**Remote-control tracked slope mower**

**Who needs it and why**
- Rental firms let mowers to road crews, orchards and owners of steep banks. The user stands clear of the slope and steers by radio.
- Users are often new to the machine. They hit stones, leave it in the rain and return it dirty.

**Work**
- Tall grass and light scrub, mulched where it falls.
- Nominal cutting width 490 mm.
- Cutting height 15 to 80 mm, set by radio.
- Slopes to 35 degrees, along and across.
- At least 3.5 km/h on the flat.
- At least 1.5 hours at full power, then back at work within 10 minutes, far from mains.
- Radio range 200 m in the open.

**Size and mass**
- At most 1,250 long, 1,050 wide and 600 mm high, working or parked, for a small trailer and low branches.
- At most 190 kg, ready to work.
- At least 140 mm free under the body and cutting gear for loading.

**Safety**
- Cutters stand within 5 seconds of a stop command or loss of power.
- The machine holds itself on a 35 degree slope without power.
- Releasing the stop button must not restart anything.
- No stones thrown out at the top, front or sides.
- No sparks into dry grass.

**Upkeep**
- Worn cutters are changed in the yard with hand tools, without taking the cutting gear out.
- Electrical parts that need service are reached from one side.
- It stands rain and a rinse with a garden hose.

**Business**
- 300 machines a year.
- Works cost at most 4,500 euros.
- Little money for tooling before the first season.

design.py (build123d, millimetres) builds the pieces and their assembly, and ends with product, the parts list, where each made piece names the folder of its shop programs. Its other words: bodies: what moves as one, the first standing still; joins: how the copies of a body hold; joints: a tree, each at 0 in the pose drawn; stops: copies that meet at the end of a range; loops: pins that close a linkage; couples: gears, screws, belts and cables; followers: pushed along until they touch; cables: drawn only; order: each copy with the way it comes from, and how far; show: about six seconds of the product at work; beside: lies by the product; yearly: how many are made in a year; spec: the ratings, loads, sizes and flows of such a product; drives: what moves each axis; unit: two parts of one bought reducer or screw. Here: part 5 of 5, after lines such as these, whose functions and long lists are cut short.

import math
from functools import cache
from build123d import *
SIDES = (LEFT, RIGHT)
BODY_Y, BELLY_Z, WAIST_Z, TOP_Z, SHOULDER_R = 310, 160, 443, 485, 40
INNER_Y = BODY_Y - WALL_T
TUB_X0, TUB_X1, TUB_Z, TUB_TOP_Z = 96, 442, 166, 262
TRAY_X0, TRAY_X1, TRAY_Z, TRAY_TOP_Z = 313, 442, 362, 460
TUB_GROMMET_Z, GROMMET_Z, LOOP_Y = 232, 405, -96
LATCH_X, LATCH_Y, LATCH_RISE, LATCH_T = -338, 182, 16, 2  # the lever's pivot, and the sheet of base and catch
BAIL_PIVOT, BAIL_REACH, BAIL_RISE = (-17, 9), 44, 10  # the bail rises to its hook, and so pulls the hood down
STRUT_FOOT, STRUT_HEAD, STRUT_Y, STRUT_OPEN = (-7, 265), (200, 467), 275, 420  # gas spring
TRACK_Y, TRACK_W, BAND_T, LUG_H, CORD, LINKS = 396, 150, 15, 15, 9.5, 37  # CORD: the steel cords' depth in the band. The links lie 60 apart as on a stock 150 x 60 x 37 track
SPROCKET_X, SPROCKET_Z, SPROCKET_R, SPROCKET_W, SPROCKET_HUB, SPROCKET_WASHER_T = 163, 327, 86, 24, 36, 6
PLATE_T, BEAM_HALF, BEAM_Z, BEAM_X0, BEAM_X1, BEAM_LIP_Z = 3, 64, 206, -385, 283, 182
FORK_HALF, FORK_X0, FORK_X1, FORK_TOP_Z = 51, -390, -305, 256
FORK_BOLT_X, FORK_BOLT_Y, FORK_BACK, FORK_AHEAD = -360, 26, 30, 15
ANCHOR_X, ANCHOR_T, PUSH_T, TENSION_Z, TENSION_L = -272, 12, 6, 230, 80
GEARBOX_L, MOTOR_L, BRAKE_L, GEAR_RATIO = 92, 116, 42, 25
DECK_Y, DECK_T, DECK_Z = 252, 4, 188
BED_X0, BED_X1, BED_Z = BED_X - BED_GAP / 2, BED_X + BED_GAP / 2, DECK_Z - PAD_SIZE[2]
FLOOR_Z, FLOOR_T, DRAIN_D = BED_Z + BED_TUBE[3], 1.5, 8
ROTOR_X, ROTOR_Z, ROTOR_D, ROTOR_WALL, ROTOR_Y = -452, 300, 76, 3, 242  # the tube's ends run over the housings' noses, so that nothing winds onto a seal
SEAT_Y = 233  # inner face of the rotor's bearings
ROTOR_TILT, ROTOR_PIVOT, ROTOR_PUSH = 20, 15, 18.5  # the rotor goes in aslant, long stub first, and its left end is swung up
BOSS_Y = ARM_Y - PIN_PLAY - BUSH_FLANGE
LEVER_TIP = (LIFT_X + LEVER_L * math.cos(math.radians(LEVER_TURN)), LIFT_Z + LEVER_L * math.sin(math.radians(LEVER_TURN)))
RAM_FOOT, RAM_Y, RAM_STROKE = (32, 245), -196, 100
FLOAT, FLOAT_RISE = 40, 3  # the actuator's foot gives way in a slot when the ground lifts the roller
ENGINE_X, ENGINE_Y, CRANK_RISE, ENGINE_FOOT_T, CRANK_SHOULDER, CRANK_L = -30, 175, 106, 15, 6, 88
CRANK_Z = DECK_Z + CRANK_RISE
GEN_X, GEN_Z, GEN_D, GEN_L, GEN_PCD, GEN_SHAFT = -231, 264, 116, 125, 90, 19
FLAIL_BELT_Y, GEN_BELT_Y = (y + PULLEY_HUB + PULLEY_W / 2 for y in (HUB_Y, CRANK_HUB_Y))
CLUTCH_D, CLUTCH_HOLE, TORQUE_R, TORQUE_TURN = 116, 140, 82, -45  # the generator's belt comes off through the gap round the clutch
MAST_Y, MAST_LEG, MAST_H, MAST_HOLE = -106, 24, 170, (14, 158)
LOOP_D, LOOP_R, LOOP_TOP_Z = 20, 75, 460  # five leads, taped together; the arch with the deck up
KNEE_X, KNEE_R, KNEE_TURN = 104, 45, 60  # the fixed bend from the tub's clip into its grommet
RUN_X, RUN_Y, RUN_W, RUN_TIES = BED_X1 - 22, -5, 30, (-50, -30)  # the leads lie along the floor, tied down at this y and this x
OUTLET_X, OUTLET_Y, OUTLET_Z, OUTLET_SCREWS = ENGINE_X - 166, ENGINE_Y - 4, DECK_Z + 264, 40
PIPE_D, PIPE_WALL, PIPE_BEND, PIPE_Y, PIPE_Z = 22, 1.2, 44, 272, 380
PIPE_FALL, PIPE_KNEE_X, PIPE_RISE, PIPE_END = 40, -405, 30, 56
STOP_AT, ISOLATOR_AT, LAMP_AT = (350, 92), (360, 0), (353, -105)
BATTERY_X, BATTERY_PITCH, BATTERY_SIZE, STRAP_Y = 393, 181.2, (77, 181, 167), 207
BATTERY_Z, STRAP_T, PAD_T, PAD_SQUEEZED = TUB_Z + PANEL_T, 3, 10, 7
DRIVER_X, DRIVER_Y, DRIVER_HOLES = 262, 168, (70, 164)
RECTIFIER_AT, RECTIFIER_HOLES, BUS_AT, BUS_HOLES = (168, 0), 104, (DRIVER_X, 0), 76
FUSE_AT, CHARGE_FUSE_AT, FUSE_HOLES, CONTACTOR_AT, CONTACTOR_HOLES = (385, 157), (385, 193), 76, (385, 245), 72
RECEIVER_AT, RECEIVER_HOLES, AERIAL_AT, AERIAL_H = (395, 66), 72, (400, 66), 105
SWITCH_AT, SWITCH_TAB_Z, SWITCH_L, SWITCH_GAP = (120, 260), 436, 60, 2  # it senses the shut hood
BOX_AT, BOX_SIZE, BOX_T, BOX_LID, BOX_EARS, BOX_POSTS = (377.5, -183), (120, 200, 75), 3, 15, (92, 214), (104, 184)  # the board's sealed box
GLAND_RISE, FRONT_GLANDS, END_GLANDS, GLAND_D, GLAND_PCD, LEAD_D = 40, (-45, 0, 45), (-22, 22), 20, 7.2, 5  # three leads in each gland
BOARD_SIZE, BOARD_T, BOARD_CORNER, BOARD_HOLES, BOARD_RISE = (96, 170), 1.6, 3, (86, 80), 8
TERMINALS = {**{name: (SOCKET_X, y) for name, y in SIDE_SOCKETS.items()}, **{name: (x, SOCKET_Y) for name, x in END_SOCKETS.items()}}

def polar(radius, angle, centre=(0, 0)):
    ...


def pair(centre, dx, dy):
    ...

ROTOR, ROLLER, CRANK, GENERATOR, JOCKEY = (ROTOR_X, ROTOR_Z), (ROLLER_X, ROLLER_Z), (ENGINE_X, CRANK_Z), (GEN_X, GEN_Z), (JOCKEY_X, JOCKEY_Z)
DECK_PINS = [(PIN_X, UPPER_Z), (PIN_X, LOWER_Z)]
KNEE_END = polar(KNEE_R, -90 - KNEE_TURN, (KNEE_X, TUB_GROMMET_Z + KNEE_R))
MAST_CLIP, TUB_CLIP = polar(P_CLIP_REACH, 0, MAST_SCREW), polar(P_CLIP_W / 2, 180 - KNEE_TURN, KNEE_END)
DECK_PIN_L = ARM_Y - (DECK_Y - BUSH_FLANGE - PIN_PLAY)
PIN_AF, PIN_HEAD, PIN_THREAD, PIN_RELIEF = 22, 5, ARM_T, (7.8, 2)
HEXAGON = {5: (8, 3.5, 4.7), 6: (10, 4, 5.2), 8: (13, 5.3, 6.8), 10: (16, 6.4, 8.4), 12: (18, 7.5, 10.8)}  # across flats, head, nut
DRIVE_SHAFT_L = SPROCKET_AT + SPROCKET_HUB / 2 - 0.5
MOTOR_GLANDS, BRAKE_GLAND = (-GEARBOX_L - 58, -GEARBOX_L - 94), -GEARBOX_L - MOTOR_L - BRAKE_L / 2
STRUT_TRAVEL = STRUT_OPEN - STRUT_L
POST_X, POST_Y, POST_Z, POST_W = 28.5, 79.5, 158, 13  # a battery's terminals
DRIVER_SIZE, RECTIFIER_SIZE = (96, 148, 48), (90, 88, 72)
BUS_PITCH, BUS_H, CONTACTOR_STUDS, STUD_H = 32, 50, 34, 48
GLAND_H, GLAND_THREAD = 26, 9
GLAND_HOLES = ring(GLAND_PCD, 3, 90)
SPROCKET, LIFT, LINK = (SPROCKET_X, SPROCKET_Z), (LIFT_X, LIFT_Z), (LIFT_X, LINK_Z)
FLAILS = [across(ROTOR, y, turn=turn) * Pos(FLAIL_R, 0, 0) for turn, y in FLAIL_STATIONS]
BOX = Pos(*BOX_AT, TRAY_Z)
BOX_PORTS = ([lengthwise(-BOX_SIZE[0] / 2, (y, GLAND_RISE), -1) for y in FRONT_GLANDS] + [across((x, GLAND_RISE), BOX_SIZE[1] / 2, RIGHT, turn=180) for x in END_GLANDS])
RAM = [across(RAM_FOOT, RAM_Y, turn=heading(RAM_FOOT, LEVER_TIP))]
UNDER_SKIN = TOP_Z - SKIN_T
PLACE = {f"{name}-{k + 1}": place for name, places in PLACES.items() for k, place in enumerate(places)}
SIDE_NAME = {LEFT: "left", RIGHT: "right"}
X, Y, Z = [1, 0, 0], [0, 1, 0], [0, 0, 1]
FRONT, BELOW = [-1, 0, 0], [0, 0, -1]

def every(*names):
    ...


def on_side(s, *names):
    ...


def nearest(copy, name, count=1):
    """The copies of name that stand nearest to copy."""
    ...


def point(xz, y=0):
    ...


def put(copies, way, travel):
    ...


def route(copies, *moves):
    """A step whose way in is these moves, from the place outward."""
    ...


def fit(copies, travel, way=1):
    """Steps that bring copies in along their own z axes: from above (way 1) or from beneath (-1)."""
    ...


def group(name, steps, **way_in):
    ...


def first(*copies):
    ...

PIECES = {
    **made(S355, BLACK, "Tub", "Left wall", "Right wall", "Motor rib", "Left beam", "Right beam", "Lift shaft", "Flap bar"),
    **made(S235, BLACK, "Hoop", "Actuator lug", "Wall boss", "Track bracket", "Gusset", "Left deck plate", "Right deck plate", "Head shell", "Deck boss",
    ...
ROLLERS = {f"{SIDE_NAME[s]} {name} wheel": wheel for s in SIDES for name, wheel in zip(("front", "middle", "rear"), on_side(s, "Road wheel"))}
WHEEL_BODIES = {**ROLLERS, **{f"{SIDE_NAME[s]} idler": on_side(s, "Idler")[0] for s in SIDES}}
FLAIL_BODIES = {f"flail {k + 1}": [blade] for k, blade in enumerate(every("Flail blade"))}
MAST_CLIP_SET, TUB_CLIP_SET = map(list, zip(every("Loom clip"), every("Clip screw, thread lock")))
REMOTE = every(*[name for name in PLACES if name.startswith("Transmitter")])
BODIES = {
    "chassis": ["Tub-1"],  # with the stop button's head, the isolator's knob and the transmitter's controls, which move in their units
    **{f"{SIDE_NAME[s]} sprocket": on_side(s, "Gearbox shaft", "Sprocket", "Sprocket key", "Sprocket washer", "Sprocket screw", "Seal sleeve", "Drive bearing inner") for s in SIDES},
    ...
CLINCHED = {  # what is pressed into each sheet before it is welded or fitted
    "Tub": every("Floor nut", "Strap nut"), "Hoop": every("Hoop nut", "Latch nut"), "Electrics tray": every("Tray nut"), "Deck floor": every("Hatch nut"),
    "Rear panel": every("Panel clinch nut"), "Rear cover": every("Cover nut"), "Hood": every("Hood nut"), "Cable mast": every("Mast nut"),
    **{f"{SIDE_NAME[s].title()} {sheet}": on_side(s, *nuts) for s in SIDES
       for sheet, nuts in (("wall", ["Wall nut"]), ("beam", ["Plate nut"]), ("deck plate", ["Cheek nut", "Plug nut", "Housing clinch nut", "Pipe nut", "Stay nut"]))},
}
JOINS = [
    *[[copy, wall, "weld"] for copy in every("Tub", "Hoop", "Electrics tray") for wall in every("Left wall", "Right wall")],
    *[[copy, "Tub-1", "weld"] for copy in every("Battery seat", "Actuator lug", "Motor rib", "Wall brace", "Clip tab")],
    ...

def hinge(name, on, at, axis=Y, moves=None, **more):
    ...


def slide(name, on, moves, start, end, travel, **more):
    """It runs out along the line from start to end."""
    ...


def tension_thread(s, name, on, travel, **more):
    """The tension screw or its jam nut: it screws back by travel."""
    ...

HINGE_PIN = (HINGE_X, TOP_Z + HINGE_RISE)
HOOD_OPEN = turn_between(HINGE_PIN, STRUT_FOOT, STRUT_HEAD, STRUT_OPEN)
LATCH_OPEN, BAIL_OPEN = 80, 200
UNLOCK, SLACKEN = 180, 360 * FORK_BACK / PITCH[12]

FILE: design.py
JOINTS = [
    *[hinge(f"{SIDE_NAME[s]} {name}", "chassis", point(SPROCKET, s * TRACK_Y)) for s in SIDES for name in ("sprocket", "motor")],
    *[tension_thread(s, "tensioner", "chassis", ANCHOR_X + ANCHOR_T - FORK_X1 + 1, comes_out=True, holds_by=on_side(s, "Jam nut", "Anchor plate"),
                     after={f"{SIDE_NAME[s]} jam nut": UNLOCK}) for s in SIDES],
    *[tension_thread(s, "jam nut", f"{SIDE_NAME[s]} tensioner", FORK_X1 + TENSION_L - ANCHOR_X - ANCHOR_T - HEXAGON[12][2]) for s in SIDES],
    # The fork's two bolts are slackened before it slides, and it goes on forward as far as the track has stretched
    *[slide(f"{SIDE_NAME[s]} fork", "chassis", f"{SIDE_NAME[s]} fork", point((FORK_X0, BEAM_Z), s * TRACK_Y), point((FORK_X1, BEAM_Z), s * TRACK_Y), FORK_BACK,
            holds_by=[on_side(s, "Fork bolt")[0], *on_side(s, "Idler fork")], after={f"{SIDE_NAME[s]} jam nut": UNLOCK, f"{SIDE_NAME[s]} tensioner": SLACKEN}) for s in SIDES],
    *[hinge(name, "chassis" if name in ROLLERS else name.replace("idler", "fork"), PLACE[wheel].position) for name, wheel in WHEEL_BODIES.items()],
    slide("float", "chassis", "actuator", point(RAM_FOOT, RAM_Y), point(polar(FLOAT, FLOAT_RISE, RAM_FOOT), RAM_Y), FLOAT, type="turn-slide", about=Y, after={"deck lift": RAM_STROKE}),
    slide("deck lift", "actuator", "actuator rod", point(RAM_FOOT, RAM_Y), point(LEVER_TIP, RAM_Y), RAM_STROKE),
    hinge("lift shaft", "chassis", point(LIFT)),
    hinge("deck", "lift shaft", point(DECK_PINS[0])),
    *[hinge(f"{SIDE_NAME[s]} link", "chassis", point(LINK, s * INNER_Y)) for s in SIDES],
    hinge("crankshaft", "deck", point(CRANK, ENGINE_Y)),
    hinge("rotor", "deck", point(ROTOR)),
    hinge("generator", "deck", point(GENERATOR, ENGINE_Y)),
    hinge("jockey", "deck", point(JOCKEY, FLAIL_BELT_Y)),
    hinge("roller", "deck", point(ROLLER)),
    *[hinge(name, "rotor", PLACE[blade].position, slack=True) for name, (blade,) in FLAIL_BODIES.items()],
    *[hinge(f"{SIDE_NAME[s]} latch", "chassis", (LATCH_X, s * LATCH_Y, TOP_Z + LATCH_RISE), range=[0, LATCH_OPEN], holds_by=on_side(s, "Latch bail", "Latch catch")) for s in SIDES],
    *[hinge(f"{SIDE_NAME[s]} bail", f"{SIDE_NAME[s]} latch", (LATCH_X + BAIL_PIVOT[0], s * LATCH_Y, TOP_Z + BAIL_PIVOT[1]), [0, -1, 0], range=[0, BAIL_OPEN]) for s in SIDES],
    hinge("hood", "chassis", point(HINGE_PIN), range=[0, HOOD_OPEN], holds_by=every("Gas spring rod", "Gas spring tube"),
          after={f"{SIDE_NAME[s]} {name}": angle for s in SIDES for name, angle in (("latch", LATCH_OPEN), ("bail", BAIL_OPEN))}),
    hinge("gas spring", "hood", point(STRUT_HEAD, -STRUT_Y)),
    slide("gas spring rod", "gas spring", "gas spring rod", point(STRUT_HEAD, -STRUT_Y), point(STRUT_FOOT, -STRUT_Y), STRUT_TRAVEL),
]


def clinch_steps(sheet):
    return first(f"{sheet}-1") + fit(CLINCHED[sheet], 10)


def wheel_steps(wheel, axle_name, sleeve_name):
    """The axle's collar lies between the two bearings."""
    bearings = [fit([ring_, ring_.replace("outer", "inner")], 70) for ring_ in nearest(wheel, "Wheel bearing outer", 2)]
    return first(wheel) + fit(nearest(wheel, axle_name), 130) + bearings[0] + bearings[1] + fit(nearest(wheel, sleeve_name, 2), 40)


def axle_steps(wheel, count=2):
    return fit(nearest(wheel, "Axle washer", count), 10) + fit(nearest(wheel, "Axle bolt", count), 30)


def track_frame_steps(s):
    name, out = SIDE_NAME[s], [0, s, 0]
    wheels, idler = on_side(s, "Road wheel"), on_side(s, "Idler")[0]
    fork = (first(*on_side(s, "Idler fork")) + put(on_side(s, "Push plate"), Z, 50)
            + group(f"{name} idler", wheel_steps(idler, "Idler axle", "Idler sleeve"), path=[[-120, 0, 0]]) + axle_steps(idler))
    frame = (clinch_steps(f"{name.title()} beam") + fit(on_side(s, "Beam nut"), 20)
             + group(f"{name} bracket", first(*on_side(s, "Track bracket")) + put(on_side(s, "Weld nut"), out, 20), path=[[0, 0, 100]])
             + [step for gusset, way in zip(on_side(s, "Gusset"), (FRONT, X)) for step in put([gusset], way, 20)]
             + put(on_side(s, "Anchor plate"), Z, 60)
             + group(f"{name} tension screw", first(*on_side(s, "Tension screw")) + put(on_side(s, "Jam nut"), FRONT, 70), path=[[46, 0, 0], [0, s * 80, 0]])
             + group(f"{name} fork", fork, path=[[0, 0, 100]]) + fit(on_side(s, "Fork bolt"), 40) + fit(on_side(s, "Fork nut"), 20)
             + [step for wheel in wheels for step in group(wheel, wheel_steps(wheel, "Wheel axle", "Wheel sleeve"), path=[[0, 0, -200]])]
             + put([f"{name.title()} outer plate-1"], out, 40) + fit(on_side(s, "Plate screw"), 20) + [step for wheel in wheels for step in axle_steps(wheel)])
    return (group(f"{name} track frame", frame, path=[[0, s * 150, 0]]) + fit(on_side(s, "Bracket bolt"), 100)
            + put(on_side(s, "Beam spacer"), Z, 60) + route(on_side(s, "Beam bolt"), [0, -s * 100, 0], [0, 0, 320]))


def drive_steps(s):
    out = [0, s, 0]
    return ([{"put": on_side(s, "Gearbox", "Gearbox shaft", "Motor stator", "Motor rotor", "Motor brake"), "path": [[0, -s * (DRIVE_SHAFT_L + 3), 0], [0, 0, 250]]}]
            + put(on_side(s, "Drive housing"), out, 110) + fit(on_side(s, "Drive bolt"), 60) + put(on_side(s, "Drive bearing inner", "Drive bearing outer"), out, 80)
            + put(on_side(s, "Shaft seal"), out, 60) + put(on_side(s, "Seal sleeve"), out, 60) + put(on_side(s, "Sprocket key"), X, 20)
            + put(on_side(s, "Sprocket"), out, 50) + fit(on_side(s, "Sprocket washer"), 10) + fit(on_side(s, "Sprocket screw"), 30))


def shaft_end_steps(key, hubs, washer, bolt, way=([0, 100, 0],)):
    """hubs: what goes onto the shaft, in turn, by that way."""
    return route([key], [4.5, 0, 0], [0, 100, 0]) + [step for hub in hubs for step in route(hub, *way)] + put([washer], Y, 20) + put([bolt], Y, 40)


def flail_steps(k):
    """Two blades on their sleeve go in between the lugs, and the bolt through all, with its head inboard."""
    flail, blades = FLAILS[k], [f"Flail blade-{2 * k + n}" for n in (1, 2)]
    return (group(f"flail set {k + 1}", first(f"Flail sleeve-{k + 1}") + fit(blades, 10), path=[list(Plane(flail).x_dir * 60)])
            + [step for copy, travel in ((f"Flail bolt-{k + 1}", 31), (f"Flail nut-{k + 1}", 14)) for step in route([copy], Plane(PLACE[copy]).z_dir * travel, Plane(flail).y_dir * 130)])


LEFTWARD = [0, -1, 0]
CHASSIS_STEPS = (
    clinch_steps("Tub") + group("left wall", clinch_steps("Left wall"), path=[[0, -30, 0]]) + group("right wall", clinch_steps("Right wall"), path=[[0, 30, 0]])
    + put(["Battery seat-1"], Z, 320) + put(every("Actuator lug"), FRONT, 40) + put(every("Wall brace", "Lift stop"), BELOW, 120) + put(every("Switch tab", "Clip tab"), Z, 50)
    + group("tray", clinch_steps("Electrics tray"), path=[[-150, 0, 0], [0, 0, 130]]) + put(every("Motor rib"), Z, 320) + group("hoop", clinch_steps("Hoop"), path=[[0, 0, 50]])
    + fit(every("Wall boss", "Lock boss"), 30) + fit(every("Wall bush"), 20) + put(every("Tub grommet", "Tray grommet"), FRONT, 20))
LIFT_STEPS = (
    group("lift shaft", first("Lift shaft-1") + put(["Lift lever-2"], LEFTWARD, 150) + put(["Lift lever-1"], LEFTWARD, 150)
          + [step for s in SIDES for step in put(on_side(s, "Lift arm"), [0, s, 0], 30)
             + group(f"{SIDE_NAME[s]} lift plate", first(*on_side(s, "Lift plate")) + fit(on_side(s, "Shaft bush"), 20), path=[[0, s * 20, 0]])], path=[[20, 0, 0], [0, 0, 220]])
    + fit(every("Lift plate screw"), 20) + put(every("Lower link"), BELOW, 80) + fit(every("Wall pin"), 40) + fit(every("Deck lock"), 40))
ROTOR_STEPS = (
    first("Rotor tube-1") + fit(every("Idle stub", "Drive stub"), 40)
    + [step for copy in every("Flail lug", "Balance weight") for step in put([copy], list(Plane(PLACE[copy]).x_dir), 40)]
    + [step for k in range(len(FLAILS)) for step in flail_steps(k)])
GUARD_STEPS = (
    first("Front guard-1") + put(["Guard cheek-1"], LEFTWARD, 20) + put(["Guard cheek-2"], Y, 20)
    + fit(every("Flap stud"), 20) + fit(["Flap-1"], 20) + fit(["Flap strip-1"], 20) + fit(every("Flap nut"), 20))
DECK_WELDS = (
    clinch_steps("Deck floor") + put(every("Engine pad"), Z, 20) + put(every("Cross tube"), Z, 60) + put(["Head shell-1"], FRONT, 30) + put(["Crossmember-1"], Z, 60)
    + [step for s in SIDES for step in group(f"{SIDE_NAME[s]} deck plate", clinch_steps(f"{SIDE_NAME[s].title()} deck plate") + fit(on_side(s, "Housing nut", "Torque nut"), 20), path=[[0, s * 20, 0]])]
    + put(["Flap bar-1"], FRONT, 40) + fit(every("Deck boss", "Guard post", "Generator stud"), 20) + put(every("Guard tab", "Draw tab"), Z, 80)
    + group("mast", clinch_steps("Cable mast"), path=[[0, 0, 280]]))
HEAD_STEPS = (
    group("rotor", ROTOR_STEPS, turn={"at": [ROTOR_X, SEAT_Y, ROTOR_Z - ROTOR_PIVOT], "axis": X, "angle": ROTOR_TILT}, path=[[0, -ROTOR_PUSH, 0], [0, 0, -280]])
    + fit(["Open housing-1"], 50) + fit(every("Housing screw"), 30)
    + [step for s in SIDES for step in fit(on_side(s, "Rotor bearing inner", "Rotor bearing outer"), 50)] + fit(["Circlip-1"], 40)
    + fit(["Closed housing-1"], 50) + fit(every("Housing washer"), 10) + fit(every("Housing bolt"), 30)
    + shaft_end_steps("Rotor key-1", [["Pulley-1"]], "Pulley washer-1", "Pulley bolt-1") + put(every("Roller", "Roller axle"), BELOW, 60) + fit(every("Roller bolt"), 30)
    + group("guard", GUARD_STEPS, path=[[-150, 0, 0]]) + fit(every("Cheek bolt", "Plug screw"), 20))
ENGINE_STEPS = (
    group("generator", first("Generator-1", "Generator rotor-1") + put(["Generator bracket-1"], Y, 40) + fit(every("Generator screw"), 30)
          + shaft_end_steps("Generator key-1", [["Generator pulley-1"]], "Pulley washer-3", "Pulley bolt-2", way=([0, 30, 0], [0, 0, 100])),
          path=[[0, 0, 20], [0, -30, 0], [0, 0, 280]])
    + route(every("Stay bolt"), [0, -16, 0], [20, 0, 0], [0, 0, 200]) + fit(every("Generator nut"), 20)
    + group("engine", first(*every("Engine", "Engine covers", "Silencer", "Fuel tank", "Crankshaft"))
            + shaft_end_steps("Crank key-1", [["Pulley-2"], every("Clutch hub", "Clutch field", "Clutch pulley")], "Pulley washer-2", "Clutch bolt-1"), path=[[0, -33, 0], [0, 0, 300]])
    + fit(every("Engine bolt"), 40) + route(every("Engine nut")[::2], [0, 0, 20], [80, 0, 0])
    + [step for nut in every("Engine nut")[1::2] for step in route([nut], [0, 0, 12.5], [0, GEN_BELT_Y - PLACE[nut].position.Y, 0], [0, 0, 300])]
    # The belts are endless: the generator's goes in over the clutch before the torque bolt, the flail's goes on before the jockey
    + [{"put": [belt], "in_place": "wound"} for belt in every("Generator belt", "Flail belt")]
    + fit(["Torque bolt-1"], 50) + put(["Jockey spacer-1"], BELOW, 12) + put(every("Jockey pulley", "Jockey hub"), Y, 30)
    + route(["Jockey spacer-2"], [0, -40, 0], [0, 0, 200]) + route(["Draw bolt-1"], [0, 0, -21], [0, -20, 0], [0, 0, 200]) + fit(["Jockey bolt-1"], 60)
    + route(["Jockey nut-1"], [0, -14, 0], [0, 0, 200]) + fit(["Draw nut-1"], 30)
    + put(["Belt guard-1"], Y, 40) + put(["Drive cover-1"], Z, 150) + fit(every("Guard screw"), 40) + fit(["Exhaust gasket-1"], 20)
    + group("tail pipe", first("Tail pipe-1") + put(["Pipe flange-1"], LEFTWARD, 20) + put(["Pipe tab-1"], Z, 20) + [{"put": ["Pipe wrap-1"], "in_place": "wound"}], path=[[0, 130, 0]])
    + fit(every("Flange screw", "Pipe bolt"), 20))
DECK_STEPS = DECK_WELDS + fit(every("Deck bush"), 20) + HEAD_STEPS + ENGINE_STEPS + fit(MAST_CLIP_SET[:1], 20) + fit(MAST_CLIP_SET[1:], 20)
BOX_STEPS = (
    first("Control box-1") + put(["Control board-1"], Z, 70) + fit(every("Board screw"), 70) + fit(every("Gland"), 20)
    + [step for nut in every("Gland nut") for step in route([nut], Plane(PLACE[nut]).z_dir * 7, [0, 0, 50])] + put(["Box lid-1"], Z, 20) + fit(every("Lid screw"), 30))
ELECTRIC_STEPS = (
    put(every("Main fuse", "Charge fuse", "Contactor", "Receiver"), Z, 130) + group("control box", BOX_STEPS, path=[[0, 0, 130]]) + fit(every("Tray screw"), 130)
    + group("hood switch", first("Hood switch-1") + put(["Switch nut-1"], Z, 50), path=[[0, 0, 30]]) + route(["Switch nut-2"], [0, 0, -14], [-60, 0, 0])
    + [step for battery in every("Battery") for step in route([battery], [0, 0, 10], [120, 0, 0])]
    + group("battery strap", first("Battery strap-1") + put(every("Battery pad"), X, 30), path=[[0, 0, 1], [70, 0, 0]]) + fit(every("Strap screw"), 20)
    + group("rear panel", clinch_steps("Rear panel") + put(["Slot baffle-1"], X, 20), path=[[40, 0, 0]])
    + fit(every("Panel screw"), 20)
    + group("rear cover", clinch_steps("Rear cover") + fit(every("Stop button", "Stop button head"), 50) + fit(every("Isolator", "Isolator knob"), 60)
            + fit(every("Warning lamp", "Lamp lens", "Aerial"), 50) + fit(every("Ring nut", "Isolator nut", "Aerial nut"), 50), path=[[0, 0, 130]])
    + fit(every("Cover screw"), 20))
HOOD_STEPS = (
    clinch_steps("Hood") + put(["Vent skirt-1"], Z, 30) + route(["Vent top-1"], [60, 0, 0], [0, 0, 70]) + put(["Strut tab-1"], BELOW, 50)
    + put(every("Latch catch"), Z, 20) + fit(every("Catch screw"), 20)
    + group("gas spring", first("Gas spring tube-1", "Gas spring rod-1") + fit(every("Hood stud", "Wall stud"), 20, -1) + put(every("Stud clip"), X, 15), path=[[0, -2, 0], [0, 0, -80]])
    + fit(["Stud screw-2"], 20))
# Screws without a locking nut are set with medium threadlocker. Weldments are coated between welding and fitting
ORDER = (
    CHASSIS_STEPS + LIFT_STEPS + [step for s in SIDES for step in track_frame_steps(s)]
    + put(every("Motor driver", "Busbar", "Rectifier"), Z, 320) + fit(every("Floor screw"), 320)
    + [step for s in SIDES for step in drive_steps(s)]
    # Each track is endless: it is worked over the wheels with the idler back, after the sprocket goes on
    + [{"put": every("Track"), "in_place": "wound"}]
    + group("deck", DECK_STEPS, path=[[0, 0, -420]]) + fit(every("Deck pin")[:3], 50) + route(["Deck pin-4"], [0, -DECK_PIN_L - PIN_THREAD - 0.2, 0], [0, 0, -80])
    + put(["Floor hatch-1"], BELOW, 20) + fit(every("Hatch screw"), 20)
    + put(every("Lift actuator", "Actuator rod"), Z, 300) + fit(every("Clevis pin"), 40) + put(every("Clevis clip"), FRONT, 15)
    + fit(every("Float sleeve"), 25) + fit(["Float bolt-1"], 75) + fit(["Float nut-1"], 12) + fit(TUB_CLIP_SET[:1], 20) + fit(TUB_CLIP_SET[1:], 20)
    + put(["Front frame-1"], FRONT, 260) + fit(every("Frame screw"), 20) + ELECTRIC_STEPS
    + group("hood", HOOD_STEPS, path=[[0, 0, 250]]) + fit(["Stud screw-1"], 20)
    + [step for s in SIDES for step in put(on_side(s, "Fixed leaf", "Moving leaf"), Z, 20)] + fit(every("Cover hinge screw", "Hood hinge screw"), 20)
    + [{"put": on_side(s, "Latch base", "Latch lever", "Latch grip", "Latch bail"), "path": [[4, 0, 0], [0, 0, 30]]} for s in SIDES] + fit(every("Latch screw"), 20)
    + put(REMOTE, Z, 50))


def cable(diameter, colour, *corners):
    """Straight runs between corners (x, y, z), or (x, y, z, body) off the chassis, with bends of 3.5 diameters."""
    points = [Vector(corner[:3]) for corner in corners]
    bodies = [corner[3] if corner[3:] else "chassis" for corner in corners]
    ways = [(b - a).normalized() for a, b in zip(points, points[1:])]
    through = [(bodies[0], points[0], ways[0])]
    for body, corner, before, after in zip(bodies[1:], points[1:], ways, ways[1:]):
        reach = 3.5 * diameter * math.tan(math.radians(before.get_angle(after) / 2))
        through += [(body, corner - before * reach, before), (body, corner + after * reach, after)]
    through.append((bodies[-1], points[-1], ways[-1]))
    return {"d": diameter, "finish": f"{colour} rubber", "through": [[body, list(at), list(way)] for body, at, way in through]}


LOOP = [  # the loom's middle from the mast's clip to the tub's grommet: body, y, (x, z) and heading
    ("deck", MAST_Y, MAST_CLIP, 90), ("deck", MAST_Y, (MAST_CLIP[0], LOOP_TOP_Z - LOOP_R), 90), ("deck", MAST_Y, (MAST_CLIP[0] + LOOP_R, LOOP_TOP_Z), 0),
    ("chassis", LOOP_Y, TUB_CLIP, -KNEE_TURN), ("chassis", LOOP_Y, KNEE_END, -KNEE_TURN), ("chassis", LOOP_Y, (KNEE_X, TUB_GROMMET_Z), 0)]


def deck_lead(diameter, colour, seat, on_deck, turn_x, *in_tub):
    """A lead through the service loop. seat: its place in the loom, across and outward.
    From its last corner on the deck it runs along x and up the mast; behind the grommet it runs straight on to turn_x."""
    in_loop = [[body, point(polar(seat[1], way + 90, at), y + seat[0]), point(polar(1, way))] for body, y, at, way in LOOP]
    clip, grommet = in_loop[0][1], in_loop[-1][1]
    lead = cable(diameter, colour, *[(*corner, "deck") for corner in (*on_deck, (clip[0], *on_deck[-1][1:]), clip)])
    lead["through"] += in_loop[1:-1] + cable(diameter, colour, grommet, (turn_x, *grommet[1:]), *in_tub)["through"]
    return lead


def along_floor(diameter, lane):
    """A lead's corners on the deck's floor, where it lies that far beside the middle of the run."""
    return [(RUN_X - lane, y, FLOOR_Z + FLOOR_T + diameter / 2) for y in (RUN_Y - 2 * lane, MAST_Y + lane)]


def from_starter(y, diameter, lane):
    """A lead's corners from the starter, down between the fan cover and the oil filler, to the floor."""
    return [(STARTER_X, y, STARTER_Z), (STARTER_X, y, DROP_Z + lane), *along_floor(diameter, lane)]


LOOM_REACH = GLAND_H + 4 * LEAD_D  # the leads turn toward their glands this far outside the box
PLUG_RISE = 6  # a lead ends in its plug, on the socket's pins, this far above the board


def to_board(gland, hole, socket):
    """The last corners of a lead that goes through that hole of a gland and drops into its socket."""
    way, end = BOX * BOX_PORTS[gland] * Pos(*GLAND_HOLES[hole]), BOX * Pos(*TERMINALS[socket], BOARD_RISE + BOARD_T + PLUG_RISE)
    return [tuple(place.position) for place in (way * Pos(0, 0, LOOM_REACH), way * Pos(0, 0, (way.inverse() * end).position.Z), end)]


POLE_X, POLE_Z, POLE_Y, LINK_Y = BATTERY_X + POST_X, BATTERY_Z + POST_Z, *[BATTERY_PITCH / 2 + s * POST_Y + s * POST_W / 2 for s in (1, -1)]  # the terminals' edges
PLUS_X, MINUS_X, BUS_Z = BUS_AT[0] - BUS_PITCH / 2, BUS_AT[0] + BUS_PITCH / 2, TUB_Z + BUS_H
DRIVER_Z, RECTIFIER_Z, GLAND_X, LOOM_X = TUB_Z + DRIVER_SIZE[2] + 4, TUB_Z + RECTIFIER_SIZE[2], SPROCKET_X + 62, BOX_AT[0] - BOX_SIZE[0] / 2 - LOOM_REACH
LIVE_STUD, DRIVE_STUD = pair(CONTACTOR_AT, 0, CONTACTOR_STUDS)
STARTER_X, STARTER_Y, STARTER_Z, DROP_Z = ENGINE_X + 80, ENGINE_Y - 127, DECK_Z + 156, DECK_Z + 36  # its terminals lie underneath
CLUTCH_LEAD_X, FOOT_LEAD_Z = BED_X1 - 4, DECK_Z + ENGINE_FOOT_T + LEAD_D / 2  # the clutch's lead lies on the engine's foot, beside the cross tube

CABLES = [
    cable(9, "black", (POLE_X, -LINK_Y, POLE_Z), (POLE_X, LINK_Y, POLE_Z)),  # battery link
    cable(9, "red", (POLE_X, POLE_Y, POLE_Z), (POLE_X, 212, POLE_Z), (280, 212, POLE_Z), (280, 161, 406), (FUSE_AT[0] - 25, 161, 406)),  # battery to fuse
    cable(9, "red", (FUSE_AT[0] + 19, FUSE_AT[1] - 5, 400), (372, 0, 400), (372, 0, TOP_Z - 48)),  # fuse to isolator
    cable(9, "red", (376, 18, 447), (LIVE_STUD[0], 100, 447), (*LIVE_STUD, 447), (*LIVE_STUD, TRAY_Z + STUD_H)),  # isolator to contactor
    cable(9, "red", (DRIVE_STUD[0] - 5, DRIVE_STUD[1], GROMMET_Z), (262, DRIVE_STUD[1], GROMMET_Z), (262, 20, 380), (PLUS_X, 20, BUS_Z)),  # contactor to busbar
    cable(9, "black", (POLE_X, -POLE_Y, POLE_Z), (POLE_X, -212, POLE_Z), (296, -212, POLE_Z), (296, -20, POLE_Z), (MINUS_X, -20, BUS_Z)),  # battery minus
    *[cable(7, colour, (x, s * 28, 196), (x, s * (DRIVER_Y - DRIVER_SIZE[1] / 2), 196)) for s in SIDES for colour, x in (("red", PLUS_X), ("black", MINUS_X))],  # driver supplies
    *[cable(d, "black", (GLAND_X, s * (INNER_Y + gland), SPROCKET_Z), (266, s * (INNER_Y + gland), SPROCKET_Z), (266, s * y, DRIVER_Z))
      for s in SIDES for d, gland, y in zip((11, 6), MOTOR_GLANDS, (165, 136))],  # phases and Hall sensors
    deck_lead(11, "black", (0, 4.5), [(GEN_X, ENGINE_Y - GEN_L - 12, GEN_Z), (GEN_X, MAST_Y, GEN_Z)],
              RECTIFIER_AT[0], (RECTIFIER_AT[0], -RECTIFIER_SIZE[1] / 2, TUB_GROMMET_Z - 6)),  # generator
    cable(7, "red", (CHARGE_FUSE_AT[0] + 20, CHARGE_FUSE_AT[1] - 5, GROMMET_Z), (FUSE_AT[0] + 20, FUSE_AT[1] + 5, GROMMET_Z)),  # charge fuse to main fuse
    cable(7, "red", (208, 20, RECTIFIER_Z), (208, 20, 432), (290, 204, GROMMET_Z), (340, 204, GROMMET_Z), (CHARGE_FUSE_AT[0] - 24, CHARGE_FUSE_AT[1] + 3, GROMMET_Z)),  # charging
    cable(7, "black", (208, 0, RECTIFIER_Z), (208, 0, 270), (MINUS_X, 0, 270), (MINUS_X, 0, BUS_Z)),
    deck_lead(7, "red", (4, -4.5), from_starter(STARTER_Y + 20, 7, 4), 232, (232, 96, 380), (272, 215, 408), (345, 215, 408), (LIVE_STUD[0] - 5, LIVE_STUD[1], 406)),  # starter
    deck_lead(7, "black", (-4, -4.5), from_starter(STARTER_Y + 31, 7, -4), 246, (266, 20, 300), (MINUS_X, 20, BUS_Z)),  # engine earth
    cable(3, "black", (*AERIAL_AT, TOP_Z - 18), (*AERIAL_AT, TRAY_Z + 26)),
    *[cable(LEAD_D, colour, *corners, *to_board(*way)) for colour, way, *corners in [
        ("grey", (0, 2, "left driver"), (LOOM_X, -222, DRIVER_Z)),
        ("grey", (0, 1, "right driver"), (LOOM_X, 222, DRIVER_Z), (LOOM_X, 222, 350), (LOOM_X, -218, 350)),
        ("grey", (0, 0, "hood"), (*SWITCH_AT, UNDER_SKIN - SWITCH_GAP - SWITCH_L), (*SWITCH_AT, 396), (245, SWITCH_AT[1], 396), (245, -228, 440)),
        *[("black", (1, hole, "brakes"), (GLAND_X - 10, s * (INNER_Y + BRAKE_GLAND), SPROCKET_Z), (245, s * (INNER_Y + BRAKE_GLAND), SPROCKET_Z)) for s, hole in zip(SIDES, (2, 1))],
        ("grey", (1, 0, "lift"), (*(RAM[0] * Pos(33, -60)).position, "actuator"), (20, RAM_Y, 350, "actuator"), (20, -146, 350, "actuator"), (40, -146, TUB_GROMMET_Z),
         (232, -146, TUB_GROMMET_Z), (240, -139, 370)),
        ("black", (2, 0, "supply"), (MINUS_X, -9, BUS_Z), (262, -9, 395)),
        *[("yellow", (3, hole, "stop"), (STOP_AT[0] + s * 4, STOP_AT[1], TOP_Z - 44), (STOP_AT[0] + s * 4, STOP_AT[1], 415)) for s, hole in zip(SIDES, (2, 1))],
        ("grey", (3, 0, "lamp"), (LAMP_AT[0], LAMP_AT[1] + 10, 456), (LAMP_AT[0], -37, 456)),
        ("grey", (4, 0, "contactor"), (408, CONTACTOR_AT[1], TRAY_Z + 32), (408, CONTACTOR_AT[1], 440), (418, 200, 440), (418, 20, 440)),
        ("grey", (4, 2, "receiver"), (410, RECEIVER_AT[1], TRAY_Z + 26), (410, RECEIVER_AT[1], 412)),
        ("red", (4, 1, "supply"), (377, -10, TOP_Z - 48), (377, -10, 415))]],
    deck_lead(LEAD_D, "grey", (7.4, 1), from_starter(STARTER_Y + 11, LEAD_D, 10), 114, (145, -84, 254), (245, -138, 254), *to_board(2, 2, "engine")),  # ignition and starter solenoid
    deck_lead(LEAD_D, "black", (-7.4, 1), [(ENGINE_X + CLUTCH_D / 2, 222, CRANK_Z), (CLUTCH_LEAD_X, 222, CRANK_Z), (CLUTCH_LEAD_X, 174, CRANK_Z), (CLUTCH_LEAD_X, 174, FOOT_LEAD_Z),
                                           (CLUTCH_LEAD_X, STARTER_Y - 10, FOOT_LEAD_Z), *along_floor(LEAD_D, -10)], 232, (252, -105, 385), *to_board(2, 1, "clutch")),  # clutch
]

product = {
    "name": "Remote-control tracked slope mower",
    "yearly": 300,
    "pieces": PIECES,
    "bodies": BODIES,
    "joins": JOINS,
    "joints": JOINTS,
    "loops": [{"between": ["actuator rod", "lift shaft"], "at": point(LEVER_TIP, RAM_Y), "axis": Y},
              *[{"between": [f"{SIDE_NAME[s]} link", "deck"], "at": point(DECK_PINS[1], s * BOSS_Y), "axis": Y} for s in SIDES],
              {"between": ["gas spring rod", "chassis"], "at": point(STRUT_FOOT, -STRUT_Y), "axis": Y}],
    "couples": [*[{"follows": f"{SIDE_NAME[s]} motor", "drive": f"{SIDE_NAME[s]} sprocket", "ratio": GEAR_RATIO, "between": on_side(s, "Motor rotor", "Gearbox shaft"), "unit": True} for s in SIDES],
                *[{"follows": name, "drive": name.split()[0] + " sprocket", "between": [wheel, *nearest(wheel, "Sprocket")], "belt": nearest(wheel, "Track")[0]} for name, wheel in WHEEL_BODIES.items()],
                {"follows": "rotor", "drive": "crankshaft", "between": ["Pulley-1", "Clutch pulley-1"], "belt": "Flail belt-1"},
                {"follows": "jockey", "drive": "crankshaft", "between": ["Jockey pulley-1", "Clutch pulley-1"], "belt": "Flail belt-1", "crossed": True},
                {"follows": "generator", "drive": "crankshaft", "between": ["Generator pulley-1", "Pulley-2"], "belt": "Generator belt-1"}],
    "followers": [*[{"joint": f"{SIDE_NAME[s]} bail", "between": on_side(s, "Latch bail", "Latch catch"), "toward": -1} for s in SIDES],
                  {"joint": "float.slide", "between": ["Float sleeve-1", "Actuator lug-1"], "toward": -1}],
    "stops": [*[{"joint": "float.slide", "at": end, "between": ["Float sleeve-1", "Actuator lug-1"]} for end in (0, FLOAT)],
              {"joint": "hood", "at": 0, "between": ["Hood-1", "Left wall-1"]},
              {"joint": "hood", "at": HOOD_OPEN, "between": ["Gas spring rod-1", "Gas spring tube-1"]}],
    "drives": [*[{"joint": f"{SIDE_NAME[s]} sprocket", "by": on_side(s, "Motor stator", "Motor rotor"), "rated": 56, "peak": 112, "speed": 720, "brake": True} for s in SIDES],
               {"joint": "deck lift", "by": ["Lift actuator-1", "Actuator rod-1"], "rated": 1500, "peak": 1500, "speed": 6, "brake": True},
               {"joint": "crankshaft", "by": ["Engine-1", "Crankshaft-1"], "rated": 12.7, "peak": 14, "speed": 21600}],

    # Rails. Battery 24 V, 20 Ah (two blocks in series), through the 100 A fuse and the isolator: the live rail, on 16 mm2. The generator
    # charges it through the rectifier and a 70 A fuse, 28 V and 54 A on 10 mm2, on the battery's side of the isolator: switching off kills the board, and so
    # stops the engine. The starter takes 40 A from the live rail on 10 mm2. Drive rail: the live rail behind
    # the 200 A contactor, to the busbar and to each driver, 40 A rated and 80 A peak on 10 mm2. Board: live rail through its 10 A fuse;
    # its converter gives 5 V, 1 A to the controller and the receiver.
    # Track motors: three phases (3 x 6 mm2) and a five-core Hall lead from their drivers; each driver takes speed, direction and enable from the board,
    # and gives it a ready signal and speed pulses. Brakes, 24 V, 0.8 A each: their own output, which lifts them only while both drivers are ready,
    # fed through the run relay; they set in 30 ms over a suppressor diode, and the drivers hold the slope until they have. Contactor coil, 0.2 A: the run relay,
    # whose rest contact earths the ignition. Blade clutch, 1.7 A: the clutch relay; without current it brakes the rotor. Starter solenoid: the start relay.
    # The hood switch (10 mA) feeds the coils of these two relays, so with the hood up the blades stand and the radio can't start the engine.
    # Lift actuator, 1.5 A: two reversing relays, stopped by its own end switches. Lamp: the board's 24 V. Receiver: serial lead, and coax to the aerial.
    # Stop button: both contacts lie in series with a relay that holds itself in and feeds every output. Pressing it cuts the drives, sets the brakes,
    # stops the blades and the engine; after its release all stays off until the isolator is switched off and on again.
    # The deck's five leads (generator, starter, earth, engine, clutch) are fine-stranded, and taped into one loom with 380 mm free between its two clips.
    # Cable ties at the grommets and on the deck's floor, the loom's tape, plugs and terminal boots aren't drawn
    "cables": CABLES,
    "order": ORDER,
    "beside": REMOTE,
    "show": [{"move": {"crankshaft": 720, "deck lift": 85}, "seconds": 2},
             {"move": {"crankshaft": 2160, "left sprocket": -360, "right sprocket": -360}, "seconds": 2, "steady": True},
             {"move": {"crankshaft": 2880, "left sprocket": -540, "right sprocket": -180}, "seconds": 1, "steady": True},
             {"move": {"crankshaft": 3240, "deck lift": 0}, "seconds": 1.5}],
    "spec": {"size": [1060, None, 590], "grams": 150000, "volts": 24,
             "flows": [{"of": "exhaust gas", "bar": 0.05, "bore": 18, "in": [OUTLET_X, OUTLET_Y - 5, OUTLET_Z],
                        "out": point(polar(PIPE_END - 5, 180 - PIPE_RISE, (PIPE_KNEE_X, PIPE_Z)), PIPE_Y)}]},
}
